Our regional water utility runs gas chromatographs in its laboratories, where staff still prepare and inject samples by hand. We invite designs for a rail autosampler that changes its own tools, prepares samples in modules and feeds the chromatograph day and night.

1. Supply 300 a year. The maker builds laboratory instruments. It has no capacity for large moulds, and fitters assemble at benches.
2. Mount on our chromatograph: 582 mm wide, 505 deep, roof 481 above the bench. Each side has M5 threads 290 and 360 mm from the front, at heights of 359 and 391. The inlets lie 100 mm from the left side, 66 and 190 from the front. The front one's top is 424 high, with a seat 11 mm wide and 6 deep, and M3 threads 26 mm before and behind it. Leave 70 mm free above the roof.
3. Stay within 1,500 mm width, 850 depth and 1,350 height in every position, chromatograph and operator terminal included. The autosampler with its modules weighs at most 35 kg.
4. Reach 950 mm sideways, 220 front to back and 370 vertically. Cross the full width within 3 s, and return to a taught place within 0.3 mm.
5. Carry 0.55 kg, tool and vial together.
6. Hold at least 35 sorbent tubes (6 x 60 mm, with 8 mm transport adapters) and 12 headspace vials (22.5 x 75.5 mm), in racks of 128 x 85.5 mm footprint.
7. Inject from a 100 µL syringe with an 85 mm needle, and draw liquid from within 5 mm of a vial's inner floor.
8. Heat and shake at least five vials at up to 200 °C.
9. Purge samples of up to 0.8 litre at 200 °C onto a tube, and desorb tubes at 350 °C into the front inlet.
10. Run on 36 V DC and 280 W. The chromatograph powers tube desorption.
11. When power fails, the stop key is pressed or its wire breaks, motion stops and no tool or vial falls.

## Design

**What the brief loads**

Positions are measured from the chromatograph's front left foot. I take 8 kg as the mass moving sideways and 1.5 kg as the mass moving vertically, payload included. The hardest lift is drawing a tube out of its seals: 15 N of weight plus about 17 N of drag. The worst place for the structure is the head fully forward and far right, beyond the chromatograph.

**Getting over the chromatograph without blocking it**

1. **One beam at the rear, on two legs.** A second beam in front would let the head run between two supports. It would also stand between the operator and the racks, and add about 7 kg of profile, rails and cover. The single beam's underside is at 693 mm, 212 above the roof. The legs bolt to the side threads through 4 mm steel brackets.

2. **The whole arm slides through the carriage.** A fixed forward arm with a travelling head would always hang over the racks. The sliding arm retreats, and its tail needs room behind: 757 mm of depth in all.

3. **The beam is a closed aluminium box.** The right end overhangs its leg by 410 mm. With the head 328 mm past the leg and I about 540,000 mm⁴, sag is 78 × 328² × 951 / (3 × 69,000 × 540,000) = 0.07 mm. An open bent section would twist under the forward arm. A 249 mm window in the rear wall, for the main board, gives up some of that stiffness; as it lies in the overhang, sag and twist with it are still to be worked out. Both rail seats and the shoulder are milled in one set-up, because an extruded face is not straight enough for rails.

4. **The carriage sits 24 mm right of the arm.** At the left stop a tool's flange then clears the park station by 17 mm. With the carriage centred, the two would overlap by 7 mm.

**Three axes and what drives them**

5. **X: two size-12 rails 52 mm apart, four blocks, toothed belt.** With Z pulling 54 N fully forward, and 30 N of tower weight added, the worst-placed block sees about 84 × (354 / 104 + 36 / 82 + 1 / 4) = 344 N, against about 2,800 N rated for a short block of this size. The 36 mm is the needle's sideways offset from the blocks' middle. A 12 mm screw of 10 mm lead would need 3,000 rpm, and at this length it whirls near 1,400. The motor gives 0.09 N m × 3 × 0.96 / 9.55 mm = 27 N, rated at 25. Less 5 N of drag, that reaches 500 mm/s in 0.2 s. Two rubber buffers at each end must take the 1 J of a full-speed run; how far it squashes them is to be worked out.

6. **Y: one size-15 rail, blocks 80 mm apart.** The needle lies in the rail's own plane, so injection does not roll the arm. Under the same pull and weight, the nearer block carries about 84 × 381 / 80 + 42 = 440 N. The drive is rated at 15 N.

7. **Z: 4:1 reduction and a finer belt.** 0.09 × 4 × 0.96 / 6.37 mm = 54 N, against 32 N needed. A spring-applied brake of 0.36 N m holds 56 N at the belt, against 15 N of weight.

8. **All three use the same milled drive housing.** Each has two 688 bearings and a motor that slides to tension its belt.

9. **Plunger: a 6 x 2 mm screw.** 0.1 N m at 35% efficiency gives about 100 N. The 20 W motor cannot give 100 N at the full 200 mm/s. At 100 N it manages about 70 mm/s.

**Changing tools without dropping them**

10. **Sprung taper bolts.** An electromagnet would drop the tool when power fails. Two 8 mm pins locate the tool, and two bolts wedge under their heads at 12°. A pulse withdraws the bolts only in the park station. The coupling carries memory contacts but no supply, so heated tools are not possible.

11. **A sprung needle guide.** It travels 73 mm, and the needle emerges after 3. It therefore goes 70 mm below the cap and stops 4 mm above the inner floor. A switch senses the first touch. An acetal upper guide steadies the needle and stays 11 mm above a hot cap.

12. **A second tool grips tubes.** Four acetal fingers snap over the adapter, and the plunger drive pushes the tube off. Acetal softens in heat, so a desorbed tube must cool below about 90 °C first.

**Heat beside precision**

13. **Incubator.** Six vials stand in an aluminium block inside 6 to 7 mm of aerogel felt. The felt loses about 0.03 m² × 0.023 × 175 K / 0.007 m = 17 W, against an 80 W heater. Silicone mounts let it shake, and rubber snubbers end the sway at 2.5 mm.

14. **Large vessel.** It holds about 0.9 litre including the hollow lid, and comes off its bayonet by a 25° turn. Bronze pins avoid galling in stainless steel. Mantle and lid heater total 95 W.

15. **Desorber.** A thin stainless liner runs straight into the hot inlet. Its heater covers 47 mm of the tube's 60.

**Making 300 a year**

- Long parts are extruded: eleven dies, with legs and posts sharing one section and all clamp bodies another. They are sawn, then drilled in jigs or milled.
- Five small mouldings: beam, arm and tower caps, and two terminal shells. Draft is 1° on the walls and about half that on the bosses and the tower cap's lip.
- Most blocks are milled from 6061; the tube and heater blocks are drilled in lengths of flat bar. Sheet covers are laser-cut, and most are bent. Round gas parts are turned from 316.
- Belt anchors are sintered in PA12, since their toothed slots are 14 mm deep and narrow to 1.4 mm or less, too fine for a cutter.
- Bought: rails, motors, brake, belts, bearings, syringe, heaters, vessel, relief valve.

**Wires that follow the head**

- Flat rolling cables run from the beam to the carriage, arm and slide. A 1.6 mm purge tube follows them.
- Boards sit near their motors. Each branch has its own fuse.
- The stop line drops a relay and a transistor in series.

**Order of assembly and service**

1. Bolt the brackets, legs and clamps to the chromatograph.
2. Fit rails, main board and X drive to the beam. Push the belt's ends into the open anchor, and close it with the carriage.
3. Fit the beam's covers, stop plates and caps, then clamp the beam to the legs.
4. Build the arm and set it on the carriage's dowels. Dowel the tower spine to the arm, then fit slide and tool.
5. Plug in cables and close the tower.
6. Hook each hanging module on the beam's dovetail ledge and tighten its jaws from the front. Screw the desorber down over the front inlet. Teach positions.
7. For service, the desorber head lifts out after two screws, once its gas lines and heater leads are free.

**Check against the brief**

| Need | Verdict |
|---|---|
| Chromatograph mounting | Met: legs bolt to the given threads |
| 70 mm above roof | Met: 79 under the tray, the lowest module over the roof |
| 1,500 x 850 x 1,350 mm | Met: 1,330 x 757 x 1,217 over all travel |
| 35 kg | Met by estimate: 30.8 |
| Reach | Met: 1,090 x 255 x 420, but the full Z is usable only beside the chromatograph; over its roof at most 293 is free |
| 3 s across | Met by calculation: 1,090 / 500 + 0.2 = 2.4 s |
| 0.3 mm return | To be tested |
| 0.55 kg | Met by the Z drive, 54 N against 32; the magnet's hold on a full vial is to be tested |
| Tubes, vials | Met: 40 and 15, with one rack place spare |
| Syringe | Met: bought to the stated sizes. The needle goes 41 mm into the rear inlet, since the desorber covers the front one |
| Needle depth | Met in the racks: 4 mm. Missed in the incubator through its closed cover: 8.5 mm. There the controller must draw liquid only after the block has cooled to 80 °C and the head has swung the cover aside: 8.5 less 4 of cover and 0.5 of gap leaves 4 mm. This sequence is still to be programmed |
| Five vials at 200 °C | Six places; temperature to be tested. Water in a sealed vial reaches about 15 bar at 200 °C, so the vials' pressure limit must first be had from their maker. A hot vial must cool before the neodymium magnet lifts it |
| 0.8 litre at 200 °C | Volume met cold, with only about 0.1 litre of gas space above a full liquid sample. Oil swells by 0.8 × 0.0007 × 180 = 0.1 litre up to 200 °C and fills it, so the vessel must be made deeper; temperature to be tested. Watery samples must stay below boiling, which misses 200 °C for them; the buyer has yet to say whether they need it. If so, the vessel and its gas path must be built for over 15 bar. In case one is overheated, a relief valve hangs on the purge union, set at 1.3 bar against 1 bar of purge gas. The heaters can raise 95 W / 2,260 J/g = 0.04 g/s of steam, which at that pressure needs a hole of about 0.12 mm²; the valve's 2 mm seat has 3.1. Its outlet must be piped to a safe place on installation, and its opening is to be tested. A full vessel takes over an hour to warm up, and the FKM seal works at its limit: unless its life there is proved, it must become FFKM |
| 350 °C desorption | To be tested; the tube's upper 13 mm is heated only by conduction, and ends by an FKM ring good for about 200 °C, so it stays below 350. The sorbent must lie lower, or ring and heater must change |
| 280 W | 36 V met: drives and heaters are bought for it, and the chromatograph feeds the desorber. Power to be tested: heaters, shaker and cooling 190, axes 40, leaving 50 for losses and boards |
| Safe stop | Z and the tool are held without power by brake and bolts. X and Y have no brake: from full speed X would coast about 1 J / 5 N = 0.2 m. X and Y are wired to separate boards, so each board has a relay that shorts its motor's windings when the drives' supply is cut, by the stop line or a power failure; the stopping distance still has to be worked out from the motors' data. Stopping, and the vial magnet's hold, to be tested |
| 300 a year, no large moulds | Moulds met: no moulding is over 169 mm long. Whether the benches manage 300 must be worked out from assembly times |
| Day and night running | To be tested. Drawing liquid in the incubator holds up all six places: to cool from 200 °C to the 80 °C that a common neodymium magnet bears, the block alone takes about 0.55 kg × 900 J/kg K × 175 K / 17 W × ln(175 / 55) = 1.6 hours, as the loss falls with the temperature. A samarium-cobalt magnet would bear the heat; its hold has to be worked out |

One more trade-off: with the head far right, the left leg carries nothing and is pulled up by about 10 N at rest and up to 30 N when Z pulls there, so its clamp and screws must hold the beam down.

To the buyer: the braking relays and the relief valve are part of the design, but neither is tested yet. I will not release the autosampler until both are, and the other open points above are settled. The incubator's drawing sequence is programming; whether it can follow later is yours to say, and until it has been tried no liquid may be drawn in the incubator.

design.py (build123d, millimetres) builds the pieces and their assembly, and ends with product, the parts list, where each made piece names the folder of its shop programs. Its other words: bodies: what moves as one, the first standing still; joins: how the copies of a body hold; joints: a tree, each at 0 in the pose drawn; after: joints that move first; holds_by: the pair that keeps a setting, or hand, or load; stops: copies that meet at the end of a range; couples: gears, screws, belts and cables; followers: pushed along until they touch; springs: their two ends; cables: drawn only; order: each copy with the way it comes from, and how far; show: about six seconds of the product at work; yearly: how many are made in a year; spec: the ratings, loads, sizes and flows of such a product; drives: what moves each axis; tools: tool points with their payload; unit: two parts of one bought reducer or screw. Part 1 of 6:

FILE: design.py
"""Three-axis rail autosampler with tool changer and modules, on a gas chromatograph."""

import math
from collections import namedtuple
from functools import cache

from build123d import *


UP, DOWN, LEFT, RIGHT, FRONT, REAR = (0, 0, 1), (0, 0, -1), (-1, 0, 0), (1, 0, 0), (0, -1, 0), (0, 1, 0)

# Chromatograph; the product's origin is its front left foot
GC_W, GC_D, GC_DECK, GC_ROOF, GC_BASE = 582, 505, 416, 481, 31
GC_DOOR_W, GC_DECK_W, GC_DECK_D, GC_DECK_T = 428, 150, 270, 8
INLET, REAR_INLET = (100, 66), (100, 190)
INLET_D, INLET_WELL, INLET_BORE, INLET_DEPTH, SEPTUM_SEAT = 16, 24, 4, 70, (11, 6)  # the heated inlet stands free in its well

# Axes: travel, and as drawn, the carriage's place from the beam's middle and how far the arm can still go back
X_TRAVEL, Y_TRAVEL, Z_TRAVEL, PLUNGER_TRAVEL, GUIDE_TRAVEL = 1090, 255, 420, 80, 73
CARRIAGE_X, Y_BACK = -306, 10
CARRIAGE_SHIFT = 24  # the carriage's plate and blocks lie so far right of the arm, so that a tool comes clear of the park station

# Beam: its frame lies in the middle of the front lower edge
BEAM_X, BEAM_Y, BEAM_Z = 410, 283, 693
BEAM_L, BEAM_D, BEAM_SIDE, CROWN, CORNER, CAP_L = 1177, 90, 90, 3, 4, 14
SKIN, WALL, MOULD_WALL, DRAFT = 2, 4, 2.2, 1
PRESS, BEARING_PRESS, SLIP = 0.02, 0.01, 0.02  # interference of pins and of N7 bearing seats; a pair of dowels enters oversize-reamed holes
SEAT_STOCK, SHOULDER_H = 0.5, 2  # the rails' seats and shoulders are milled out of the extrusions
FLOOR, DECK, RAIL_SEAT = 9, 53, 58  # inside of the beam
BOX_FRONT, BOX_REAR, PANEL_H = 9, 77, 64
LEDGE_FRONT, LEDGE_REAR, LEDGE_H, LEDGE_ANGLE = 22, 62, 5, 60  # dovetail for the clamps
X_RAILS_Y, X_RAIL_L, X_BLOCKS_X = (18, 70), 1175, (CARRIAGE_SHIFT - 20.5, CARRIAGE_SHIFT + 20.5)
X_PULLEY_X, X_BELT_Y, X_SWITCH, X_LEAD_HOLE, LEAD_HOLE_D = 576, 45, (556, BOX_REAR, 53), (524, 48), 9
X_STOP_W, X_STOP_Z, X_STOP_T, X_STOP_NOTCH, X_STOP_SCREWS_AT = 74, (25, 82), 5, (30, 52), (62, 55)  # a steel plate across each end of the box, inside the cap
X_BUFFER, X_BUFFER_SPAN, X_BUFFER_Z = (12, 5.5, 4), 52, 76  # diameter, height and hole; two on each plate
SHELF_FROM, SHELF_REAR, SHELF_Z = -10, 87.5, (40, 42)  # carries the upper run of the X rolling cable
MAIN_BOARD, MAIN_BOARD_AT, MAIN_BOARD_HOLES, SPACER_L = (220, 58), (385, 42.5), (105, 50, 3, 2), 8
DATA_SOCKETS_X, REMOTE_SOCKET_X, NETWORK_SOCKET_X, SUPPLY_SOCKET_X, GAS_INLET_X, SOCKET_Z, SOCKET_PITCH = (340, 378, 416), 302, 454, 487, 276, 30, 25
D_SUB_INSERT, D_SUB_MOUTH, D_SUB_SHELL, D_SUB_CUTOUT = (15.8, 7.9, 2.5), (16.4, 8.36, 2.6), (17.3, 9.2, 3), (19.7, 11.4, 3.3)  # IEC 60807-3 size E, mounted from behind: width at half height, height, radius
D_SUBS_X, JACK_POST_H, PLUG_EAR = (*DATA_SOCKETS_X, REMOTE_SOCKET_X), 4, 7

# Carriage, arm and tower: their frame is the beam's, shifted to the carriage
CARRIAGE_W, CARRIAGE_Z, CARRIAGE_TOP, CARRIAGE_REAR, TONGUE_W, HOOD_REAR = 76, 71, 81, 116, 60, 138
SADDLE_X, SADDLE_Y, SADDLE_Z, RISER_Y = (-30, 10), (9, 133), (94, 110), 92
SADDLE_DOWELS = ((-23, 111), (6, 97))  # set the arm square to the beam
CARRIAGE_BOARD, CARRIAGE_BOARD_Z, CARRIAGE_BOARD_HOLES = (58, 30), 65, ((-25, 11), (25, 11))
ARM_W, ARM_Y, ARM_Z, ARM_CROWN, ARM_CAP_L = 88, (-7, 385), (100, 155), 4, 12
ARM_BOX_X, ARM_BOX_Z, ARM_ROOF_X = (-41, 8), (126, 151), 41
Y_RAIL_X, Y_RAIL_L, Y_BLOCKS_Y = -12, 390, (31, 111)
Y_BELT_X, Y_PULLEY_Y, Y_BELT_SPAN, Y_ANCHOR_Y, Y_BUFFER_Z, Y_BUFFER_D = 24, 17, 357, 71, 105, 10
Y_CABLE_SLOT, Y_SWITCH, Y_LEAD_NOTCH, Y_FLAG, TIE_HOLE = (28.5, 50), (-35, 40, 126), (-39.5, 15), (23, 39), 3.4
PLUG_SLOT = (20, 9)  # the rolling cables' plugs pass through
TOWER_W, TOWER_REAR_W, TOWER_FRONT, TOWER_KNEE = 110, 88, -105, -15
TOWER_FOOT, TOWER_SEAT, TOWER_SEAM, SHEET, TOWER_HEM = -7, 153, 497, 1.2, 11.5
WINDOW_X, WINDOW_Y, WINDOW_TOP, GUARD_T, GUARD_Y, COVER_GAP = 10, -33, 220, 2, -45, 0.8
CAP_STEP_X, CAP_HIGH, CAP_LOW, CAP_WALL, CAP_LIP = 18, (21, 27), (17, 15), 3, 8
SPINE_X, SPINE_WEB, SPINE_EDGE, SPINE_FLANGE_Y, SPINE_Z = 8, 5, -40.5, -61, (-5, 496)
Z_RAIL_Y, Z_RAIL_L, Z_BLOCKS_Z = -33, 506, (435, 483)
Z_BELT_X, Z_PULLEY_Z, Z_BELT_SPAN, Z_ANCHOR_Z, Z_LIFT, Z_NECK = 24, 477, 475, 449, 6, (453, 465)
Z_CABLE_HOLE, TOWER_WALL_Z, TOWER_WALL_T, HEAD_DOWELS = (43, 300), (160, 445), 3, ((24, 130), (40, 130))
HEAD_BOARD, HEAD_BOARD_Z, HEAD_BOARD_HOLES = (72, 170), 315, (62, 160)
REAR_POSTS, REAR_POST_L, Z_BRACKET_T = ((-10, 215), (-10, 425)), 65, 3

# Slide and tool: their frame lies on the needle's axis, in the coupling face
NEEDLE = (-12, -65, 252)
SLIDE_X, SLIDE_Y, SLIDE_L, SLIDE_SIDE, SLIDE_BACK = (-31, 7), (15, 48.5), 244, 5, 3
PLATE_FRONT, PLATE_RIGHT, COUPLING_T, LEAD_WAY = -19, 18, 15, 3  # the leads run between the plates and the slide's cover
BLOCK_Z, MOTOR_SEAT_Z, CARRIER_Z = (133, 147), 138, (17, 32)
LEAD_SCREW, LEAD, PLUNGER_SPAN, PLUNGER_BELT_Z = (-14, 28), 2, 30, 123
PLUNGER_SHAFT, PLUNGER_ROD, PLUNGER_STOP, PLUNGER_MOTOR_HOLES = (-25.5, 38), (-25, 13), (-4, 38), ((-9.5, 0), (9.5, 0))
GUIDE_SHAFT_D, BALL_BUSH_D, BALL_BUSH_L, SLEEVE_D, SLEEVE_TOP = 5, 10, 15, 13, 52  # linear ball bushes, ISO 10285
TOOL_BOARD, TOOL_BOARD_AT, TOOL_BOARD_HOLES = (27, 92), (-15, 196), ((0, -42), (0, 42))
TOOL_X, TOOL_D, TOOL_L, FLANGE_X, FLANGE_D, FLANGE_T = (-25, 11), 27, 73, (-27, 18), 38, 8
GRIPPER_FRONT = -30  # the gripper's cover leaves room for the guide foot
SKIRT_Y, ARM_ROOM_Z, NUT_SEAT = -11, -67.5, -62  # behind its front skirt the tool is hollowed for the guide arm and the syringe's nut
GAS_PORT, CONTACTS, CHIP_D, CHIP_T, BUTTON_D, MAGNET_D, MAGNET_Z, MAGNET_ROOF = (0, -12), (-21, -13.5), 6, 2, 11, 12, (22, 34), 3
LATCH_PINS, LATCH_HOLE, LATCH_Z, LATCH_NECK, NECK_FOOT = ((-11.5, 5), (11.5, 5)), 8, 7.5, 3, 5.5
BOLT_D, BOLT_TIP_D, BOLT_TAPER, BOLT_STROKE, BOLT_TAKE_UP = 3, 1.9, 12, 1.6, 1  # from where it is drawn, the bolt draws back by its stroke and can go on by its take-up
PARK_PINS_X, PARK_PIN_Z, PARK_PIN_L = (-9, 7), -30.5, 36  # they pass under the park station's shelf
LOCATORS, LOCATOR_H = ((14.5, -12), (14.5, 12)), 3.5  # a parked tool's flange sits on two pins
GUIDE_RODS, FOOT_Z, GUIDE_ARM_Z, HOOP_Y, HOOP_R, HOOP_TOP = ((-19, -7), (-19, 7)), (-152, -146), (-98, -93), -25, 12, -64
ROD_D, ROD_HEAD, BUSH_D, BUSH_L, LOWER_BUSHES_Z = 4, (5, 4), 6, 6, (-59.5, -18)  # the spring bears under the second rod's lower bush
ARM_PIN, ARM_PIN_SEAT, ARM_PIN_BORE, ARM_TRAVEL = (-19, 0), -50, 3.05, ARM_ROOM_Z - GUIDE_ARM_Z[1]  # the foot lifts the guide arm for the last of its way
SENSOR_AT = (-21.9, GUIDE_RODS[0][1], 5)  # the first rod's head rises in front of it in the guide's first millimetre
BARREL_D, BARREL_END, FERRULE_END, BARREL_FLOOR, NEEDLE_L, GUIDE_TIP, HOOP_WIRE = 8, -67, -83, -80, 85, -171, 2.5

# Drive unit, the same on X, Y and Z: z = 0 is its mounting face, the motor lies toward +x
UNIT_SPAN, UNIT_DEPTH, UNIT_PLATE, UNIT_W, SPIGOT_D, SPIGOT_H = 36.8, 28, 4, 44, 20, 2
SHAFT_D, MOTOR_D, MOTOR_L, MOTOR_SHAFT, MOTOR_PCD = 8, 43, 23, 5, 22
SHORT_BELT_Z, LONG_BELT_Z, LONG_BELT_W, ANCHOR_FACE, ANCHOR_L = -38, 12, 12, 20, 36
ANCHOR_BEVEL, Z_ANCHOR_L = 6, 30  # the anchors stay clear of the pulleys while a buffer gives
OUTPUT_TEETH, XY_TEETH, Z_TEETH = 20, (60, 20), (64, 16)
BRAKE_POSTS, BRAKE_POST_L, BRAKE_D, BRAKE_L = ((20, -19), (20, 19)), 18, 36, 14
TOOTH = {2: (0.254, 0.376, 0.7, 1.3, 0.6), 3: (0.381, 0.8, 1.15, 2.0, 1.0)}  # GT2 and HTD 3M: land, back, depth, root and tip width
BUFFER_D, BUFFER_H, BUFFER_HOLE, BOARD_T, STANDOFF_L, STANDOFF_STUD, SWITCH_T, GLAND_D = 8, 6, 3, 1.6, 6, 3, 7.4, 7

# Where the keyed plugs sit on each board, from its middle
MAIN_PLUGS = {"supply": (94, 20), "remote": (-83, 23), "terminal": (-45, 22), "incubator": (-17, 22), "headspace": (17, 22), "network": (69, 23), "X motor": (102, 2), "X encoder": (88, -24), "X home": (74, -24), "rolling": (-98, 8)}
CARRIAGE_PLUGS = {"X rolling": (-14, -8), "Y rolling": (-14, 3)}
HEAD_PLUGS = {"Y rolling": (-18, -70), "Y motor": (18, -70), "Y encoder": (18, -58), "Y home": (22, -46), "Z power": (-20, -32), "Z signals": (-20, -22), "Z home": (-26, -12), "Z encoder": (18, 58), "Z motor": (18, 70), "brake": (-20, 70)}
TOOL_PLUGS = {"power": (0, 33), "signals": (0, 25), "motor": (0, 17), "encoder": (0, 9), "contacts": (0, -9), "sensor": (-6, -17), "magnet": (6, -17), "latch 1": (-6, -25), "latch 2": (6, -25)}
MODULE_PLUGS = {"bus": (-18, 28), "heater": (-26, -28), "cut-out": (-15, -28), "sensor 1": (10, -28), "heater 2": (-35, 8), "cut-out 2": (-35, 16), "sensor 2": (25, -28),
                "shaker": (-3, -28), "cooler": (-36.25, 0), "fan": (22, 28), "trap sensor": (32, 10)}
MODULE_BOARD, MODULE_BOARD_HOLES = (84, 68), (76, 60)
XH_PITCH, PH_PITCH = 2.5, 2  # JST XH and PH plugs

Rail = namedtuple("Rail", "w h pitch top gap block_w block_l steel_l holes deep")
RAIL_12 = Rail(12, 8, 25, 13, 3, 27, 34.7, 21.7, (15, 20), 3.5)  # miniature profile rail, size 12
RAIL_15 = Rail(15, 10, 40, 16, 4, 32, 42.1, 26.7, (20, 25), 4)  # miniature profile rail, size 15

# Clamps, legs and modules: their frames are the beam's, shifted along it
CLAMP_W, CLAMP_FRONT, CLAMP_REAR, CLAMP_H, JAW_H, POST_LANDS = 25, 12, 72, 16, 4.5, (31, 53)
LEGS_X, LEG_FOOT, LEG_GAP, BRACKET_T = (-20.5, 602.5), -273, 8, 4
PARK_X, PARK_W, PARK_FRONT, PARK_SHELF, PARK_SLOTS, PARK_TOOL_X = -101, 70, -301, (-68, -51), (-58, -152, -246), 1
TRAY_X, TRAY_W, TRAY_FRONT, TRAY_Z, HANGER_T, RACKS_Y = 329, 142, -318, (-133, -119), 12, (-273, -186, -99)
RACK, RACK_PINS = (128, 85.5), ((-37.5, -13), (37.5, -13))  # microplate footprint, ANSI/SLAS 1; it goes on its pins one way only
HANGER_DOWELS = ((28, -8), (56, -8))  # they take the tray's moment
TUBE_BLOCK, TUBE_BASE_T, TUBE_GRID, TUBE_FLANGE = (123, 80, 73), 6, (13, 14, 8, 5), 15
RACK_TAB_X, RACK_TAB_H, TRAY_NOTCH = (18, 25), 10, TRAY_FRONT + 6
VIAL_RACK_H, VIAL_GRID, VIAL_D, VIAL_POCKET, VIAL_FLOOR, VIAL_H = 26, (25, 26, 5, 3), 22.5, 23.2, 4, (46, 75.5)  # 10 and 20 mL headspace vials
WASH_X, WASH_W, WASH_Z, WASH_VIALS_Y, WASH_FRONT = 479.5, 32, (-99, -70), [-58 - 27 * k for k in range(5)], -216
INCUBATOR_X, INCUBATOR_W, INCUBATOR_FRONT, INCUBATOR_BASE, CHEEK_T = 728, 110, -115, (-174, -150), 8
OVEN_W, OVEN_Y, OVEN_Z, SHAKER_T, LID_T, LID_POST_Y, HOOD_TOP = 99, (-106, -30), (-145, -49), 6, 7, -100, -45
OVEN_MID, OVEN_MOUNTS, MOUNT_H, SPACER_H, LAGGING, LID_SPIGOT = sum(OVEN_Y) / 2, (72, 50), 25, 3, 7, 2
OVEN_GAP, SNUBBER_X, SNUBBER_PLAY, SNUBBER_L = 7, 44, 2.5, 18  # all round, the oven has 5 of room or more, and two snubbers end its sway first
WEIGHT_R, WEIGHT_Z = (19, 27), (-19, -6)  # a half ring round the shaker motor, 1060 g mm
OVEN_GRID, OVEN_TIES_X, LID_TIES_X, OVEN_BLOCK = (26, 26, 3, 2, 0, -70.5), (-32, 32), (-13, 13), (39.5, -97, -36)
OVEN_FLOOR = OVEN_Z[1] + LID_T - 0.5 - VIAL_H[1]  # the caps lie just under the lid's top, so that a vial is wiped off the magnet as it stands
COVER_T, COVER_PIVOT, COVER_STOP, COVER_SWING, COVER_SPRING = 4, (-42, -99), (-1.5, 7), 90, 0.65  # the stop pin's place is taken from the pivot
DHS_X, DHS_W, DHS_Y, DHS_Z, DHS_PLATE_T = 905.5, 60, (-173, 80), (-286, -182), 6
JACKET_D, JACKET_Y, JACKET_Z, JACKET_RING_T, JACKET_CAP_H, TRAP_W, TRAP_TOP = 128, -244, (-331, -204), 6, 23, 48, -86
VESSEL_D, VESSEL_Z, VESSEL_BASE, VESSEL_BOSS, VESSEL_INLET = 100, (-337, -205.3), 2, (8, 4), (-28, -12)
LID_FLANGE, LID_STEP, LID_END, LID_GROOVE, LID_HOLLOW = (-205, -202), -217, -226, (88.6, -223.4, -220.7), (84, 72)  # for an O-ring 88 x 2
BAYONET_BORE, SEAL_BORE, BAYONET_PIN, BAYONET_Z, BAYONET_ANGLES, BAYONET_TURN = 95, 92, (5, 8), -212, (0, 110, 250), 25  # the pins are uneven, so that the vessel goes on one way only
TRANSFER_BLOCK, TRANSFER_REAR, CHIMNEY_D, CHIMNEY_TOP, NECK_D, NECK_T = (90, 8), 32, 18, -161, 28, 2
TRANSFER_D, TRANSFER_BORE, TRANSFER_SPIGOT, CUP_D, FOOT_SEAL_Z, FOOT_GROOVE = 12, 3, 5, 6.2, -162.5, (8.5, 2)  # for an O-ring 5.8 x 1.5
LID_COVER_D, LID_COVER_T, LID_LAGGING_D, LID_SKIRT = 110, 2, 103, -194.5
PURGE_D, PURGE_WALL, PURGE_BEND, PURGE_X, PURGE_Z, PURGE_END, PURGE_STUB = 3.18, 0.5, 9.5, -47, -190.5, 155, 4  # in the lid it ends a stub's length above the rim
CAP_GAP, CAP_FLOOR, MANTLE_LUGS = 1.5, 3, ((-44, 48), (44, 48))
PELTIER, FAN, FAN_PITCH, COOLER_Z = (30, 4), (40, 10), 32, -133
ADAPTER_BORE, TUBE_BORE = 8.1, 6.5  # for the 6 x 60 tube and its 8 adapter
TUBE_SEAT, TUBE_SEALS, TUBE_PORT, TUBE_SHOULDER, TUBE_L = 56, (61.5, 67), 64.2, 70.5, 83  # heights from a tube's foot: gas passes between the adapter's two O-rings
MOUTH_D, MOUTH_CONE, MOUTH_Z, LOCK_Z, LOCK_SEAT, LOCK_STROKE = 12.5, 11, 68.5, 72, 10, 3.5  # a station's lead-in, and its pin over the adapter's shoulder
PORT_D, PORT_GROOVE, PORT_FLAT, PORT_RAMP = 1, 8.8, 1.2, 0.8  # a station's gas port opens into a ramped undercut, so that it cuts no O-ring
DESORBER_TUBE_Z, TRAP_TUBE_Z = 14, -166
DESORBER_BASE, DESORBER_BODY, DESORBER_PLATE_T, DESORBER_HEAD, DESORBER_POST, DESORBER_KNOB = (62, 8), (50, 44, 44), 2, (20, 37, 34, 4), (17.5, -21.5), (-19, 15)
DESORBER_TOP = DESORBER_BASE[1] + DESORBER_BODY[2] + DESORBER_PLATE_T
CHAMBER_D, CHAMBER_ROOM, CHAMBER_NECK, CHAMBER_COLLAR, CHAMBER_HEATER_Z = 8.5, 20, 7.5, (9, 4), (1, 61)
TERMINAL_AT, TERMINAL_TILT, TERMINAL_W, TERMINAL_H, TERMINAL_D, TERMINAL_SPLIT = (668, -18, -55), 14, 76, 169, 22, 9
SCREEN, SCREEN_Z, KEY, KEYS_Z, KEY_PITCH, WHEEL_D, WHEEL_Z = (58, 76), 124, (20, 9), 59, (33, 13), 36, 28
TERMINAL_GLAND, TERMINAL_PLUG_Z = (0, 15.5, 0.2), 14
TERMINAL_BOSSES = [(x, z) for x in (-30, 30) for z in (8, 77)]

# Frames
BEAM = Pos(BEAM_X, BEAM_Y, BEAM_Z)
ARM = BEAM * Pos(CARRIAGE_X, 0, 0)
SLIDE = ARM * Pos(NEEDLE)
X_UNIT = BEAM * Pos(X_PULLEY_X, X_BELT_Y, DECK) * Rot(0, 0, 180)
Y_UNIT = ARM * Pos(Y_BELT_X, Y_PULLEY_Y, ARM_BOX_Z[1]) * Rot(0, 180, 0)
Z_UNIT = ARM * Plane((Z_BELT_X, TOWER_KNEE, Z_PULLEY_Z), LEFT, FRONT).location
UNITS = [X_UNIT, Y_UNIT, Z_UNIT]
BELTS = [X_UNIT, Y_UNIT * Rot(0, 0, 90), Z_UNIT * Rot(0, 0, 90)]  # x runs from the drive pulley to the idler
SPANS, PITCHES, LIFTS = (2 * X_PULLEY_X, Y_BELT_SPAN, Z_BELT_SPAN), (3, 3, 2), (0, 0, Z_LIFT)
ANCHORS_AT, RUNS = (X_PULLEY_X - CARRIAGE_X - CARRIAGE_SHIFT, Y_ANCHOR_Y - Y_PULLEY_Y, Z_PULLEY_Z - Z_ANCHOR_Z), (1, -1, -1)
RADII = [OUTPUT_TEETH * p / math.tau for p in PITCHES]
IDLERS = [belt * Pos(span, 0, 0) for belt, span in zip(BELTS, SPANS)]
ANCHORS = [BELTS[k] * Pos(ANCHORS_AT[k], RUNS[k] * RADII[k], ANCHOR_FACE + LIFTS[k]) * Rot(0, 0, 90 + 90 * RUNS[k]) for k in range(3)]
LEGS = [Pos(x, BEAM_Y, BEAM_Z) for x in LEGS_X]
BRACKETS = [LEGS[0], LEGS[1] * Pos(0, sum(POST_LANDS), 0) * Rot(0, 0, 180)]
PARK, TRAY, WASH, INCUBATOR, DHS = (Pos(x, BEAM_Y, BEAM_Z) for x in (PARK_X, TRAY_X, WASH_X, INCUBATOR_X, DHS_X))
POST_CLAMPS = [*LEGS, WASH, DHS]
SIDE_CLAMPS = [frame * Pos(s * (w / 2 - t - CLAMP_W / 2), 0, 0) for frame, w, t in ((TRAY, TRAY_W, HANGER_T), (INCUBATOR, INCUBATOR_W, CHEEK_T)) for s in (-1, 1)]
TOOLS = [SLIDE, PARK * Pos(PARK_TOOL_X, PARK_SLOTS[2], PARK_SHELF[1] + FLANGE_T)]
TUBE_RACK, VIAL_RACK = TRAY * Pos(0, RACKS_Y[0], TRAY_Z[1]), TRAY * Pos(0, RACKS_Y[2], TRAY_Z[1])
DESORBER, VESSEL = Pos(*INLET, GC_DECK + GC_DECK_T), DHS * Pos(0, JACKET_Y, 0)
STATIONS = [DESORBER * Pos(0, 0, DESORBER_TUBE_Z), VESSEL * Pos(0, 0, TRAP_TUBE_Z) * Rot(0, 0, 90)]  # at a seated tube's foot; the lock lies toward +y
MODULES = [INCUBATOR * Pos(0, 18, INCUBATOR_BASE[0] + WALL + SPACER_L), DHS * Plane((DHS_W / 2 - 3 - SPACER_L, -40, -240), REAR, LEFT).location]
TERMINAL = BEAM * Pos(TERMINAL_AT) * Rot(-TERMINAL_TILT, 0, 0)
BEAM_CAPS = [BEAM * Pos(BEAM_L / 2, BEAM_D / 2, 0), BEAM * Pos(-BEAM_L / 2, BEAM_D / 2, 0) * Rot(0, 0, 180)]
X_STOPS = [BEAM * Pos(end * BEAM_L / 2, (BOX_FRONT + BOX_REAR) / 2, 0) * Rot(0, 0, turn) for end, turn in ((1, 0), (-1, 180))]
PLUNGER_MOTOR = (LEAD_SCREW[0], LEAD_SCREW[1] - PLUNGER_SPAN)
SPINE_RIGHT, SPINE_FACE = TOWER_W / 2 - SHEET, TOWER_KNEE - WALL
SLIDE_IN = (SLIDE_X[1] - SLIDE_SIDE, SLIDE_Y[1] - SLIDE_BACK)
WALL_FACE = TOWER_KNEE + TOWER_WALL_T
TOWER_REAR = WALL_FACE + REAR_POST_L + SHEET
BRAKE_Z = -UNIT_DEPTH - BRAKE_POST_L


def grid(dx, dy, nx=2, ny=2, x=0, y=0):
    return [(x + (i - (nx - 1) / 2) * dx, y + (j - (ny - 1) / 2) * dy) for i in range(nx) for j in range(ny)]


def rail_holes(rail, length, middle=0):
    return [u for u, _ in grid(rail.pitch, 0, int((length - 12) // rail.pitch) + 1, 1, middle)]


# Screws. A set has its seats (where the heads bear), the way the heads face, the grip up to the thread, and the frames it stands in
PITCH = {2.5: 0.45, 3: 0.5, 4: 0.7, 5: 0.8, 6: 1.0, 8: 1.25}
CLEARANCE = {2.2: 2.6, 2.9: 3.4, 2.5: 2.9, 3: 3.4, 4: 4.5, 5: 5.5, 6: 6.6}
COUNTERBORE = {2.2: 5, 2.9: 6, 3: 6, 4: 8, 5: 10, 6: 11}
Screws = namedtuple("Screws", "name size way seats grip frames")
SCREW_SETS = []


def screws(name, size, way, seats, grip, *frames):
    SCREW_SETS.append(Screws(name, size, way, seats, grip, frames))
    return SCREW_SETS[-1]


def thread_of(size):
    return tuple(float(n) for n in size.split()[1].lstrip("M").split("x"))


def seen_from(frame, s, k=0):
    """The k-th copy of a screw set, as a piece in that frame sees it."""
    shift = frame.inverse() * s.frames[k]
    way = (shift * Pos(s.way)).position - shift.position
    return s._replace(way=tuple(round(v, 6) for v in way), seats=[tuple((shift * Pos(p)).position) for p in s.seats])


X_RAIL_SCREWS = screws("X rail screw", "ISO4762 M3x8", UP, [(x, y, RAIL_SEAT + 3.5) for y in X_RAILS_Y for x in rail_holes(RAIL_12, X_RAIL_L)], 3.5, BEAM)
CAP_SCREWS = screws("Beam cap screw", "ISO10642 M3x20", RIGHT, [(CAP_L, y, z) for y, z in grid(78, 80, y=45.5)], CAP_L, *BEAM_CAPS)
X_STOP_SCREWS = screws("X stop screw", "ISO4762 M3x12", RIGHT, [(X_STOP_T, s * X_STOP_SCREWS_AT[0] / 2, X_STOP_SCREWS_AT[1]) for s in (-1, 1)], X_STOP_T, *X_STOPS)
PANEL_SCREWS = screws("Rear panel screw", "ISO7380 M3x6", REAR, [(x, BEAM_D, 4.5) for x, _ in grid(160, 0, 8, 1)], SKIN, BEAM)
SOCKET_SCREWS = screws("Socket screw", "ISO7380 M3x6", REAR, [(NETWORK_SOCKET_X + s * SOCKET_PITCH / 2, BEAM_D, SOCKET_Z) for s in (-1, 1)], SKIN, BEAM)
JACK_POSTS = [(x + s * SOCKET_PITCH / 2, BEAM_D, SOCKET_Z) for x in D_SUBS_X for s in (-1, 1)]
PLUG_SCREWS = screws("Plug screw", "ISO4762 M3x10", REAR, [(x, y + JACK_POST_H + PLUG_EAR, z) for x, y, z in JACK_POSTS], PLUG_EAR, BEAM)
MAIN_SPOTS = grid(*MAIN_BOARD_HOLES, *MAIN_BOARD_AT)
MAIN_FOOT_SCREWS = screws("Main standoff screw", "ISO10642 M3x8", DOWN, [(x, y, LEDGE_H) for x, y in MAIN_SPOTS], WALL, BEAM)
MAIN_BOARD_SCREWS = screws("Main board screw", "ISO7380 M3x5", UP, [(x, y, FLOOR + SPACER_L + BOARD_T) for x, y in MAIN_SPOTS], BOARD_T, BEAM)
UNIT_SCREWS = screws("Drive unit screw", "ISO7380 M3x10", UP, [(0, y, WALL) for y in (-15, 15)], WALL, *UNITS)
MOTOR_SCREWS = screws("Motor screw", "ISO7380 M3x8", DOWN, [(UNIT_SPAN + p.position.X, p.position.Y, -UNIT_DEPTH) for p in PolarLocations(MOTOR_PCD / 2, 3)], UNIT_PLATE, *UNITS)
BRAKE_SCREWS = screws("Brake screw", "ISO7380 M3x6", UP, [(0, y, BRAKE_Z) for y in (-14, 14)], 2, Z_UNIT)
BRAKE_PLATE_SCREWS = screws("Brake plate screw", "ISO7380 M3x6", DOWN, [(x, y, BRAKE_Z - 2) for x, y in BRAKE_POSTS], 2, Z_UNIT)
IDLER_SCREWS = screws("Idler screw", "ISO7380 M5x12", DOWN, [(0, 0, 0)], WALL, *IDLERS)
ANCHOR_SCREWS = screws("Belt anchor screw", "TAPPING 2.9x13", UP, [(x, 5, 2) for x in (-12, 12)], 2, *ANCHORS[:2])
Z_ANCHOR_SCREWS = screws("Z anchor screw", "TAPPING 2.9x13", UP, [(x, y, Z_BRACKET_T) for x, y, _ in ANCHOR_SCREWS.seats], Z_BRACKET_T, ANCHORS[2])
X_BLOCK_SCREWS = screws("X block screw", "ISO4762 M3x8", UP, [(u, v, CARRIAGE_Z + 5) for x in X_BLOCKS_X for y in X_RAILS_Y for u, v in grid(*RAIL_12.holes, x=x, y=y)], 5, ARM)
CABLE_ARM_SCREWS = screws("Cable arm screw", "ISO7380 M3x6", DOWN, [(x, 95, CARRIAGE_Z - 1) for x in (14, 25)], 1, ARM)
SADDLE_SCREWS = screws("Saddle screw", "ISO4762 M4x25", DOWN, [(x, y, SADDLE_Z[0] - 18) for x, y in grid(11, 14, x=Y_RAIL_X, y=104)], 18, ARM)
CARRIAGE_BOARD_SCREWS = screws("Carriage board screw", "ISO7380 M3x5", REAR, [(x, CARRIAGE_REAR + STANDOFF_L + BOARD_T, CARRIAGE_BOARD_Z + z) for x, z in CARRIAGE_BOARD_HOLES], BOARD_T, ARM)
HOOD_SCREWS = [screws(f"{side} hood screw", "ISO7380 M3x6", way, [(way[0] * (TONGUE_W / 2 + 1), 104, 76)], 1, ARM) for side, way in (("Left", LEFT), ("Right", RIGHT))]
Y_RAIL_SCREWS = screws("Y rail screw", "ISO4762 M3x10", DOWN, [(Y_RAIL_X, y, ARM_BOX_Z[0] - 5.5) for y in rail_holes(RAIL_15, Y_RAIL_L, sum(ARM_Y) / 2)], 5.5, ARM)
Y_BLOCK_SCREWS = screws("Y block screw", "ISO4762 M3x10", DOWN, [(u, v, SADDLE_Z[1] - 6.5) for y in Y_BLOCKS_Y for u, v in grid(*RAIL_15.holes[::-1], x=Y_RAIL_X, y=y)], 6.5, ARM)
Y_BRACKET_SCREWS = screws("Y bracket screw", "ISO7380 M3x8", RIGHT, [(SADDLE_X[1] + 2, Y_ANCHOR_Y + y, 104) for y in (-10, 10)], 2, ARM)
Y_FLAG_SCREWS = screws("Y flag screw", "ISO7380 M3x5", LEFT, [(SADDLE_X[0] - 1, sum(Y_FLAG) / 2 + y, 106) for y in (-3.5, 3.5)], 1, ARM)
HEAD_PLATE_SCREWS = screws("Head plate screw", "ISO10642 M4x20", FRONT, [(x, TOWER_KNEE, z) for x, z in grid(41, 15, x=-16.5, y=138.5)], 8, ARM)
ARM_COVER_SCREWS = screws("Arm cover screw", "ISO10642 M3x16", FRONT, [(x, TOWER_KNEE, 106) for x in (-38, 38)], 8, ARM)
ARM_CAP_SCREWS = screws("Arm cap screw", "ISO10642 M3x20", REAR, [(x, ARM_Y[1] + ARM_CAP_L, z) for x, z in ((-38, 106), (38, 106), (-37, 146), (4, 146))], ARM_CAP_L, ARM)
SPINE_SCREWS = screws("Spine screw", "ISO7380 M4x12", FRONT, [(x, SPINE_FACE, z) for x, z in grid(16, 30, x=32, y=130)], WALL, ARM)
Z_RAIL_SCREWS = screws("Z rail screw", "ISO4762 M3x8", LEFT, [(SPINE_X - 3.5, Z_RAIL_Y, z) for z in rail_holes(RAIL_12, Z_RAIL_L, SPINE_Z[0] + Z_RAIL_L / 2)], 3.5, ARM)
Z_BLOCK_SCREWS = screws("Z block screw", "ISO4762 M3x8", LEFT, [(NEEDLE[0] + SLIDE_IN[0], u, v) for z in Z_BLOCKS_Z for u, v in grid(*RAIL_12.holes[::-1], x=Z_RAIL_Y, y=z)], SLIDE_SIDE, ARM)
Z_BRACKET_SCREWS = screws("Z bracket screw", "ISO7380 M3x8", RIGHT, [(NEEDLE[0] + SLIDE_X[1] + Z_BRACKET_T, y, sum(Z_NECK) / 2) for y in (-30.5, -23.5)], Z_BRACKET_T, ARM)
WALL_SCREWS = screws("Tower wall screw", "ISO7380 M3x8", REAR, [(43, WALL_FACE, z) for z in (175, 215, 420)], TOWER_WALL_T, ARM)
HEAD_SPOTS = grid(*HEAD_BOARD_HOLES, y=HEAD_BOARD_Z)
HEAD_BOARD_SCREWS = screws("Head board screw", "ISO7380 M3x5", REAR, [(x, WALL_FACE + STANDOFF_L + BOARD_T, z) for x, z in HEAD_SPOTS], BOARD_T, ARM)
FRONT_COVER_SCREWS = screws("Front cover screw", "ISO7380 M3x5", RIGHT, [(TOWER_W / 2, -30, z) for z in (30, 245, 480)], SHEET, ARM)
LEFT_COVER_SCREWS = screws("Left cover screw", "ISO7380 M3x6", REAR, [(-47.3, WALL_FACE, z) for z in (175, 430)], TOWER_WALL_T, ARM)
REAR_COVER_SCREWS = screws("Rear cover screw", "ISO7380 M3x6", REAR, [(x, TOWER_REAR, z) for x, z in REAR_POSTS], SHEET, ARM)
TOWER_CAP_SCREW = screws("Tower cap screw", "TAPPING 2.2x9.5", REAR, [(-20, TOWER_REAR, TOWER_SEAM - 4)], SHEET, ARM)
SWITCHES = [BEAM * Plane(X_SWITCH, LEFT, REAR).location, ARM * Plane(Y_SWITCH, FRONT, DOWN).location, ARM * Plane((SPINE_RIGHT - WALL, SPINE_EDGE - 1.5, Z_ANCHOR_Z - 20), UP, LEFT).location]
SWITCH_SCREWS = screws("Home switch screw", "ISO4762 M3x8", UP, [(0, 0, SWITCH_T - 3)], SWITCH_T - 3, *SWITCHES)
COUPLING_SCREWS = screws("Coupling plate screw", "ISO10642 M3x10", REAR, [(x, SLIDE_Y[1], 6) for x in (-24, -4)], SLIDE_BACK, SLIDE)
BLOCK_SCREWS = screws("Plunger block screw", "ISO10642 M3x10", REAR, [(x, SLIDE_Y[1], 142) for x in (-24, -4)], SLIDE_BACK, SLIDE)
SLIDE_SIDE_SCREWS = screws("Slide side screw", "ISO10642 M3x10", RIGHT, [(SLIDE_X[1], 22, s.seats[0][2]) for s in (COUPLING_SCREWS, BLOCK_SCREWS)], SLIDE_SIDE, SLIDE)
MAGNET_SCREW = screws("Plunger magnet screw", "ISO7380 M3x6", UP, [(0, 0, MAGNET_Z[1] + MAGNET_ROOF)], MAGNET_ROOF, SLIDE)
PLUNGER_MOTOR_SCREWS = screws("Plunger motor screw", "ISO7380 M3x8", DOWN, [(PLUNGER_MOTOR[0] + x, PLUNGER_MOTOR[1], BLOCK_Z[0]) for x, _ in PLUNGER_MOTOR_HOLES], MOTOR_SEAT_Z - BLOCK_Z[0], SLIDE)
NUT_SCREWS = screws("Lead nut screw", "ISO7380 M3x10", UP, [(LEAD_SCREW[0], LEAD_SCREW[1] + y, CARRIER_Z[1] + 3) for y in (-8, 8)], 3, SLIDE)
SLIDE_COVER_SCREWS = screws("Slide cover screw", "ISO7380 M3x6", LEFT, [(SLIDE_X[0] - 1, 24, z) for z in (7, 141)], 1, SLIDE)
TOOL_BOARD_SCREWS = screws("Tool board screw", "ISO7380 M3x5", FRONT, [(TOOL_BOARD_AT[0] + x, SLIDE_IN[1] - STANDOFF_L - BOARD_T, TOOL_BOARD_AT[1] + z) for x, z in TOOL_BOARD_HOLES], BOARD_T, SLIDE)
TOOL_PLATE_SCREWS = screws("Tool plate screw", "ISO7380 M3x6", FRONT, [(-11.5, -TOOL_D / 2 - 1, z) for z in (-39, -57)], 1, TOOLS[0])
GRIPPER_COVER_SCREWS = screws("Gripper cover screw", "ISO7380 M3x5", RIGHT, [(TOOL_X[1] + 1, 8.5, z) for z in (-42, -56)], 1, TOOLS[1])
JAW_SCREWS = screws("Jaw screw", "ISO10642 M5x25", FRONT, [(0, CLAMP_FRONT, -6.5)], LEDGE_FRONT + 0.5 - CLAMP_FRONT, *POST_CLAMPS, *SIDE_CLAMPS, PARK)
POST_SCREWS = screws("Post clamp screw", "ISO10642 M4x25", UP, [(x, y, 0) for x, y in zip((-7, 7), POST_LANDS)], CLAMP_H, *POST_CLAMPS, PARK)
POST_FOOT = [(0, y) for y in POST_LANDS]
LEG_SCREWS = screws("Leg screw", "ISO4762 M6x16", DOWN, [(x, y, LEG_FOOT - BRACKET_T) for x, y in POST_FOOT], BRACKET_T, *LEGS)
BRACKET_SCREWS = screws("Bracket screw", "ISO4762 M5x12", LEFT, [(CLAMP_W / 2 + LEG_GAP - BRACKET_T, y, z) for y, z in grid(70, 32, x=42, y=-318)], BRACKET_T, *BRACKETS)
SIDE_HOLES = [(47, -8), (65, -8)]
HANGER_SCREWS = [screws(f"{side} hanger screw", "ISO10642 M4x20", way, [(way[0] * TRAY_W / 2, y, z) for y, z in SIDE_HOLES], HANGER_T, TRAY) for side, way in (("Left", LEFT), ("Right", RIGHT))]
CHEEK_SCREWS = [screws(f"{side} cheek screw", "ISO10642 M4x16", way, [(way[0] * INCUBATOR_W / 2, y, z) for y, z in SIDE_HOLES], CHEEK_T, INCUBATOR) for side, way in (("Left", LEFT), ("Right", RIGHT))]
TRAY_SCREWS = screws("Tray screw", "ISO10642 M4x25", DOWN, [(x, y, TRAY_Z[0]) for x, y in grid(TRAY_W - HANGER_T, 36, y=44)], TRAY_Z[1] - TRAY_Z[0], TRAY)
TUBE_BLOCK_SCREWS = screws("Tube block screw", "ISO10642 M4x16", DOWN, [(x, y, 0) for x, y in ((-56, 25), (56, -15))], TUBE_BASE_T, TUBE_RACK)
TUBE_COVER_SCREWS = screws("Tube cover screw", "ISO7380 M4x6", FRONT, [(x, -TUBE_BLOCK[1] / 2 - 2, 60) for x in (-45, 45)], 2, TUBE_RACK)
RACK_SCREW = screws("Rack screw", "ISO4762 M3x8", FRONT, [(sum(RACK_TAB_X) / 2, -RACK[1] / 2, 3.5 - RACK_TAB_H)], TRAY_NOTCH - RACKS_Y[0] + RACK[1] / 2, TUBE_RACK)  # holds the rack down when a tube is drawn
INDEX_SCREW = screws("Rack index screw", "ISO7380 M3x5", FRONT, [(-47, -RACK[1] / 2, TUBE_BASE_T / 2)], 0, TUBE_RACK)  # marks the first row
WASH_SCREWS = screws("Wash post screw", "ISO4762 M6x16", DOWN, [(x, y, WASH_Z[1] - 6) for x, y in POST_FOOT], 6, WASH)
INCUBATOR_SCREWS = screws("Incubator base screw", "ISO4762 M3x20", DOWN, [(x, y, INCUBATOR_BASE[1] - 13) for x, y in grid(INCUBATOR_W - CHEEK_T, 70, y=24)], 13, INCUBATOR)
MOUNT_SPOTS = grid(*OVEN_MOUNTS, y=OVEN_MID)
MOUNT_TOP_SCREWS = screws("Upper mount screw", "ISO10642 M4x10", UP, [(x, y, OVEN_Z[0] + SHAKER_T) for x, y in MOUNT_SPOTS], SHAKER_T, INCUBATOR)
MOUNT_FOOT_SCREWS = screws("Lower mount screw", "ISO10642 M4x8", DOWN, [(x, y, INCUBATOR_BASE[0]) for x, y in MOUNT_SPOTS], 4, INCUBATOR)
SHAKER_SCREWS = screws("Shaker motor screw", "ISO10642 M3x10", UP, [(0, OVEN_MID + y, OVEN_Z[0] + SHAKER_T) for y in (-11, 11)], SHAKER_T, INCUBATOR)
OVEN_SCREWS = screws("Heater block screw", "ISO10642 M4x20", DOWN, [(x, OVEN_GRID[5], OVEN_Z[0]) for x in OVEN_TIES_X], SHAKER_T + LAGGING, INCUBATOR)
OVEN_LID_SCREWS = screws("Oven lid screw", "ISO10642 M4x25", UP, [(x, OVEN_GRID[5], OVEN_Z[1] + LID_T) for x in LID_TIES_X], LID_T + LID_SPIGOT + LAGGING, INCUBATOR)
SHELL_SCREWS = screws("Oven shell screw", "ISO7380 M3x8", FRONT, [(0, OVEN_Y[0], OVEN_Z[0] + SHAKER_T / 2)], 1, INCUBATOR)
REAR_HOOD_SCREWS = screws("Incubator hood screw", "ISO7380 M3x6", REAR, [(x, CLAMP_REAR + SHEET, -158) for x in (-30, 30)], SHEET, INCUBATOR)
MODULE_SPOTS = grid(*MODULE_BOARD_HOLES)
MODULE_FOOT_SCREWS = [screws(f"{name} standoff screw", f"ISO10642 M3x{2 * wall}", DOWN, [(x, y, -SPACER_L - wall) for x, y in MODULE_SPOTS], wall, frame) for name, wall, frame in zip(("Incubator", "Headspace"), (WALL, 3), MODULES)]
MODULE_BOARD_SCREWS = screws("Module board screw", "ISO7380 M3x5", UP, [(x, y, BOARD_T) for x, y in MODULE_SPOTS], BOARD_T, *MODULES)
DHS_POST_SCREWS = screws("Headspace post screw", "ISO4762 M6x25", DOWN, [(x, y, DHS_Z[1] - 6) for x, y in POST_FOOT], 6 + DHS_PLATE_T, DHS)
DHS_PLATE_SCREWS = screws("Bridge plate screw", "ISO10642 M4x12", UP, [(x, -150, DHS_Z[1] + DHS_PLATE_T) for x in (-14, 14)], DHS_PLATE_T, DHS)
DHS_LANDS = grid(DHS_W - 11, DHS_Z[1] - DHS_Z[0] - 11, y=sum(DHS_Z) / 2)
DHS_LID_SCREWS = screws("Headspace back screw", "ISO7380 M4x10", REAR, [(x, DHS_Y[1] + 2, z) for x, z in DHS_LANDS], 2, DHS)
JACKET_LANDS = [(x, z) for x in (-24.5, 24.5) for z in (DHS_LANDS[0][1], -222)]
JACKET_SCREWS = screws("Jacket screw", "ISO7380 M4x12", FRONT, [(x, DHS_Y[0] - 3, z) for x, z in JACKET_LANDS], 3, DHS)
JACKET_POSTS = [(-57, DHS_Y[0] - 7), (57, DHS_Y[0] - 7), (0, JACKET_Y - 58.5)]
RING_SCREWS = screws("Jacket ring screw", "ISO10642 M3x12", UP, [(x, y, JACKET_Z[1] + JACKET_RING_T) for x, y in JACKET_POSTS], JACKET_RING_T, DHS)
JACKET_CAP_SCREWS = screws("Jacket cap screw", "ISO10642 M3x16", DOWN, [(p.position.X, JACKET_Y + p.position.Y, JACKET_Z[0] - JACKET_CAP_H) for p in PolarLocations(40, 3, 30)], VESSEL_Z[0] - VESSEL_BOSS[1] - JACKET_Z[0] + JACKET_CAP_H, DHS)
LID_SPOTS = [(side * x, y) for x, y in ((33, -23), (35, 20)) for side in (-1, 1)]
VESSEL_LID_SCREWS = screws("Vessel lid screw", "ISO4762 M4x30", UP, [(x, JACKET_Y + y, DHS_Z[1] + DHS_PLATE_T) for x, y in LID_SPOTS], DHS_Z[1] + DHS_PLATE_T - LID_FLANGE[1], DHS)
MANTLE_SCREWS = screws("Vessel heater screw", "ISO10642 M4x12", UP, [(x, JACKET_Y + y, JACKET_Z[1] + JACKET_RING_T) for x, y in MANTLE_LUGS], JACKET_RING_T, DHS)
TRAP_SCREWS = screws("Trap block screw", "ISO10642 M4x16", DOWN, [(x, JACKET_Y - 17, DHS_Z[1]) for x in (-17, 17)], DHS_PLATE_T + SPACER_H, DHS)
COOLER_SCREWS = screws("Trap cooler screw", "ISO10642 M4x12", DOWN, [(x, JACKET_Y + 41, DHS_Z[1]) for x in (-17, 17)], DHS_PLATE_T, DHS)
FAN_SCREWS = screws("Fan screw", "ISO7380 M3x16", REAR, [(x, JACKET_Y + 55 + FAN[1], z) for x, z in grid(FAN_PITCH, FAN_PITCH, y=COOLER_Z)], FAN[1], DHS)
LINE_POST_SCREW = screws("Line post screw", "ISO10642 M4x12", DOWN, [(-30, JACKET_Y + 11, DHS_Z[1])], DHS_PLATE_T, DHS)
CLIP_SCREW = screws("Tube clip screw", "ISO7380 M3x6", LEFT, [(-DHS_W / 2 - 3, JACKET_Y + PURGE_END - 16, PURGE_Z - 9)], 3, DHS)
DESORBER_FOOT_SCREWS = screws("Desorber foot screw", "ISO4762 M3x10", UP, [(0, y, 4) for y in (-26, 26)], 4, DESORBER)
DESORBER_SCREWS = screws("Desorber body screw", "ISO4762 M4x50", UP, [(x, y, DESORBER_TOP) for x, y in ((-16, -14), (16, 14))], DESORBER_TOP - DESORBER_BASE[1], DESORBER)
CHAMBER_SCREWS = screws("Desorber head screw", "ISO4762 M3x12", UP, [(x, y, DESORBER_TOP + DESORBER_HEAD[3]) for x, y in ((9.6, -9.6), (-9.6, 9.6))], DESORBER_HEAD[3] + DESORBER_PLATE_T, DESORBER)
PORT_PLATE_SCREWS = screws("Port plate screw", "ISO7380 M3x5", LEFT, [(-DESORBER_BODY[0] / 2 - 1, y, z) for y, z in ((-9.5, 25.5), (9.5, 38.5))], 1, DESORBER)
TERMINAL_ARM_SCREWS = screws("Terminal arm screw", "ISO7380 M4x10", DOWN, [(BEAM_L / 2 - 14, y, -3) for y in (30, 55)], 3, BEAM)
TERMINAL_SCREWS = screws("Terminal screw", "TAPPING 2.2x20", REAR, [(x, TERMINAL_D, z) for x, z in TERMINAL_BOSSES], TERMINAL_D - TERMINAL_SPLIT + BOARD_T, TERMINAL)
TERMINAL_MOUNT_SCREWS = screws("Terminal mount screw", "TAPPING 2.9x9.5", REAR, [(x, TERMINAL_D + 3, 80) for x in (-12, 12)], 3, TERMINAL)


# Features

def box(x0, x1, y0, y1, z0, z1, mode=Mode.ADD):
    with Locations(((x0 + x1) / 2, (y0 + y1) / 2, (z0 + z1) / 2)):
        Box(abs(x1 - x0), abs(y1 - y0), abs(z1 - z0), mode=mode)


def cut(*limits):
    box(*limits, mode=Mode.SUBTRACT)


def outline(*corners):
    """A closed outline; a third number rounds its corner."""
    with BuildSketch() as sketch:
        Polygon(*[c[:2] for c in corners], align=None)
        for u, v, radius in (c for c in corners if len(c) == 3):
            fillet(sketch.vertices().sort_by_distance((u, v, 0))[0], radius)
    return sketch.sketch

def rectangle(u0, u1, v0, v1, radius=0):
    return outline(*[(u, v, radius) if radius else (u, v) for u, v in ((u0, v0), (u1, v0), (u1, v1), (u0, v1))])


def slots(spots, length, width, turn=0):
    with BuildSketch() as sketch:
        with Locations(*spots):
            SlotOverall(length, width, rotation=turn)
    return sketch.sketch


def crowned(u0, u1, v0, v1, crown, radius):
    """A rectangle whose top is arched, with round corners."""
    with BuildSketch() as sketch:
        with BuildLine():
            Polyline((u0, v1), (u0, v0), (u1, v0), (u1, v1))
            ThreePointArc((u1, v1), ((u0 + u1) / 2, v1 + crown), (u0, v1))
        make_face()
        fillet(sketch.vertices().group_by(Axis.Y)[-1], radius)
    return sketch.sketch


def folded(thickness, radius, *path):
    """Section of a bent sheet: the path is one face, and the metal lies on its left."""
    ways = [(Vector(b) - Vector(a)).normalized() for a, b in zip(path, path[1:])]
    near, far = [], []
    for point, a, b in zip(path, [ways[0], *ways], [*ways, ways[-1]]):
        out = Vector(point) + Vector(-a.Y - b.Y, a.X + b.X) * (thickness / (1 + a.dot(b)))
        turn = a.cross(b).Z
        near.append((*point, radius + thickness * (turn > 0)) if abs(turn) > 1e-6 else point)
        far.append((out.X, out.Y, radius + thickness * (turn < 0)) if abs(turn) > 1e-6 else (out.X, out.Y))
    return outline(*near, *far[::-1])


def prism(axis, sketch, start, end, mode=Mode.ADD, taper=0):
    """Extrudes along X (the sketch is y, z), Y (x, z) or Z (x, y)."""
    plane, way = {"X": (Plane.YZ.offset(start), RIGHT), "Y": (Plane.XZ.offset(-start), REAR), "Z": (Plane.XY.offset(start), UP)}[axis]
    way, face = Vector(way) * (1 if end > start else -1), plane * sketch
    for one in face.faces():
        extrude(one if one.normal_at().dot(way) > 0 else -one, abs(end - start), mode=mode, taper=taper)


def pocket(axis, sketch, start, end, taper=0):
    prism(axis, sketch, start, end, Mode.SUBTRACT, taper)


def facing(way, spot):
    return Plane(spot, RIGHT if abs(way[0]) < 0.9 else REAR, way).location


def round_body(*profile):
    """A solid of revolution about z; the profile is (diameter, z), closed along the axis unless it is a ring."""
    with BuildPart() as body:
        with BuildSketch(Plane.XZ):
            Polygon(*[(d / 2, z) for d, z in profile], align=None)
        revolve(axis=Axis.Z)
    return body.part


def turned(*profile, at=(0, 0, 0), way=UP, mode=Mode.ADD):
    add(facing(way, at) * round_body(*profile), mode=mode)


def rod(d, z0, z1, at=(0, 0, 0), way=UP, mode=Mode.ADD):
    turned((0, z0), (d, z0), (d, z1), (0, z1), at=at, way=way, mode=mode)


def bore(way, spots, *profile):
    """Holes that open toward way; the profile is (diameter, depth) from the mouth inward."""
    tool = round_body((0, -profile[0][1]), *[(d, -depth) for d, depth in profile], (0, -profile[-1][1]))
    add([facing(way, spot) * tool for spot in spots], mode=Mode.SUBTRACT)


def drill(way, spots, d, depth, lead_in=0):
    bore(way, spots, *([(d + 2 * lead_in, 0), (d, lead_in)] if lead_in else [(d, 0)]), (d, depth))


def tap(way, spots, m, depth, pitch=None):
    pitch = pitch or PITCH[m]
    bore(way, spots, (m, 0), (m, depth), (m - pitch, depth), (m - pitch, depth + 2 * pitch))


def pass_holes(s, sunk=0, depth=None, drafted=False):
    """Clearance holes for a screw set, countersunk, or counterbored by sunk; drafted ones open out behind a moulded wall."""
    m, depth = thread_of(s.size)[0], depth or s.grip
    end = [(CLEARANCE[m], MOULD_WALL), (CLEARANCE[m] + 0.3, depth)] if drafted else [(CLEARANCE[m], depth)]
    if s.size.startswith("ISO10642"):
        bore(s.way, s.seats, (2.24 * m, 0), (CLEARANCE[m], 1.12 * m - CLEARANCE[m] / 2), *end)
    else:
        bore(s.way, s.seats, *([(COUNTERBORE[m], -sunk), (COUNTERBORE[m], 0)] if sunk else []), (CLEARANCE[m], 0), *end)


def mouths(s):
    return [Vector(p) - Vector(s.way) * s.grip for p in s.seats]


def tap_holes(s, through=None):
    m, length = thread_of(s.size)
    if through:
        drill(s.way, mouths(s), m, through)
    else:
        tap(s.way, mouths(s), m, math.ceil(length - s.grip + 1.5 * PITCH[m]))


def some(s, keep):
    return s._replace(seats=[p for p in s.seats if keep(*p)])


def tapped(s, depth):
    """The threads of a bought part that takes this screw set."""
    m = thread_of(s.size)[0]
    return [{"male": False, "d": m, "pitch": PITCH[m], "from": list(p), "to": list(p - Vector(s.way) * depth)} for p in mouths(s)]


def thread(male, d, start, end, pitch=None):
    return {"male": male, "d": d, "pitch": pitch or PITCH[d], "from": list(start), "to": list(end)}


# Standard parts

def hexagon(across):
    with BuildSketch() as sketch:
        RegularPolygon(across / 2, 6, major_radius=False)
    return sketch.sketch


@cache
def make_screw(size):
    kind, (m, length) = size.split()[0], thread_of(size)
    cap = {2.5: 4.5, 3: 5.5, 4: 7, 5: 8.5, 6: 10}.get(m, 0)
    head, key = {
        "ISO4762": ([(m, 0), (cap, 0), (cap, 0.9 * m), (0.9 * cap, m), (0, m)], 0.8 * m),
        "ISO7380": ([(m, 0), (1.9 * m, 0), (1.9 * m, 0.1 * m), (1.55 * m, 0.35 * m), (0.8 * m, 0.55 * m), (0, 0.55 * m)], 0.62 * m),
        "ISO10642": ([(m, -0.62 * m), (2.24 * m, 0), (0, 0)], 0.62 * m),
        "ISO4026": ([(m, 0), (0, 0)], 0.5 * m),
        "TAPPING": ([(m, 0), (1.9 * m, 0), (1.9 * m, 0.48 * m), (1.25 * m, 0.83 * m), (0, 0.83 * m)], 0.6 * m),
    }[kind]
    tip = [(0.2 * m, -length), (m, 0.8 * m - length)] if kind == "TAPPING" else [(0.77 * m, -length), (m, 0.12 * m - length)]
    with BuildPart() as screw:
        turned((0, -length), *tip, *head)
        pocket("Z", hexagon(key), head[-1][1], head[-1][1] - 0.45 * m)
    return screw.part


@cache
def make_nut(across, m, height):
    with BuildPart() as nut:
        prism("Z", hexagon(across), 0, height)
        drill(UP, [(0, 0, height)], m, height)
    return nut.part


@cache
def make_dowel(d, length):
    with BuildPart() as dowel:
        turned((0, 0), (0.8 * d, 0), (d, 0.1 * d), (d, length - 0.1 * d), (0.8 * d, length), (0, length))
    return dowel.part


@cache
def make_ring(inside, outside, height):
    with BuildPart() as ring:
        turned((inside, 0), (outside, 0), (outside, height), (inside, height))
    return ring.part


@cache
def make_o_ring(inside, cord):
    with BuildPart() as ring:
        Torus((inside + cord) / 2, cord / 2)
    return ring.part


@cache
def make_bearing_inner(inside, outside):
    race = inside + (outside - inside) / 3.15
    with BuildPart() as ring:
        turned((inside, 0), (race, 0), (race, 1.5), (race + 1.4, 2), (race + 1.4, 3), (race, 3.5), (race, 5), (inside, 5))
    return ring.part


@cache
def make_bearing_outer(inside, outside):
    race = inside + (outside - inside) / 3.15 + 0.1
    with BuildPart() as ring:
        turned((race, 0.3), (outside - 2.4, 0.3), (outside - 2.4, 0), (outside, 0), (outside, 5), (outside - 2.4, 5), (outside - 2.4, 4.7), (race, 4.7), (race, 3.55), (race + 1.4, 3.05), (race + 1.4, 1.95), (race, 1.45))
    return ring.part


@cache
def make_standoff(length, male=True):
    with BuildPart() as standoff:
        prism("Z", hexagon(5.5), 0, length)
        drill(UP, [(0, 0, length)], 3, min(length - 1.5, 7) if male else length)
        if male:
            rod(3, -STANDOFF_STUD, 0)
    return standoff.part


@cache
def make_buffer(d=BUFFER_D, height=BUFFER_H, hole=BUFFER_HOLE):
    with BuildPart() as buffer:
        turned((0, -5), (hole - 0.4, -5), (hole + 0.3, -4), (hole + 0.3, 0), (d, 0), (d, height - 1), (d - 2, height), (0, height))
    return buffer.part


def rail_section(rail, play=0):
    w, waist, h = rail.w / 2 + play, rail.w * 0.42 + play, rail.h
    side = [(w, -play), (w, 0.45 * h), (waist, 0.58 * h), (waist, 0.68 * h), (w, 0.8 * h), (w, h + play)]
    return outline(*side, *[(-u, v) for u, v in side[::-1]])


@cache
def make_rail(rail, length):
    with BuildPart() as bar:
        prism("X", rail_section(rail), -length / 2, length / 2)
        bore(UP, [(x, 0, rail.h) for x in rail_holes(rail, length)], (6, 0), (6, 4.5), (3.5, 4.5), (3.5, rail.h))
    return bar.part


@cache
def make_rail_block(rail):
    with BuildPart() as block:
        box(-rail.steel_l / 2, rail.steel_l / 2, -rail.block_w / 2, rail.block_w / 2, rail.gap, rail.top)
        box(-rail.block_l / 2, rail.block_l / 2, 0.4 - rail.block_w / 2, rail.block_w / 2 - 0.4, rail.gap, rail.top - 0.5)  # end caps with wipers
        pocket("X", rail_section(rail, 0.05), -rail.block_l, rail.block_l)
        drill(UP, [(x, y, rail.top) for x, y in grid(*rail.holes)], 3, rail.deep)
    return block.part


def belt_loop(pitch, teeth, span):
    """Pitch radii, slope of the runs and length of one run."""
    r1, r2 = (n * pitch / math.tau for n in teeth)
    slope = math.asin((r1 - r2) / span)
    return r1, r2, slope, span * math.cos(slope)


def tooth_phase(pitch, teeth, span, which):
    """Angle of one groove of the first or second pulley, in mesh with the belt."""
    r1, r2, slope, run = belt_loop(pitch, teeth, span)
    return 90 + math.degrees(which * run / r2 - slope) + 180 / teeth[which]
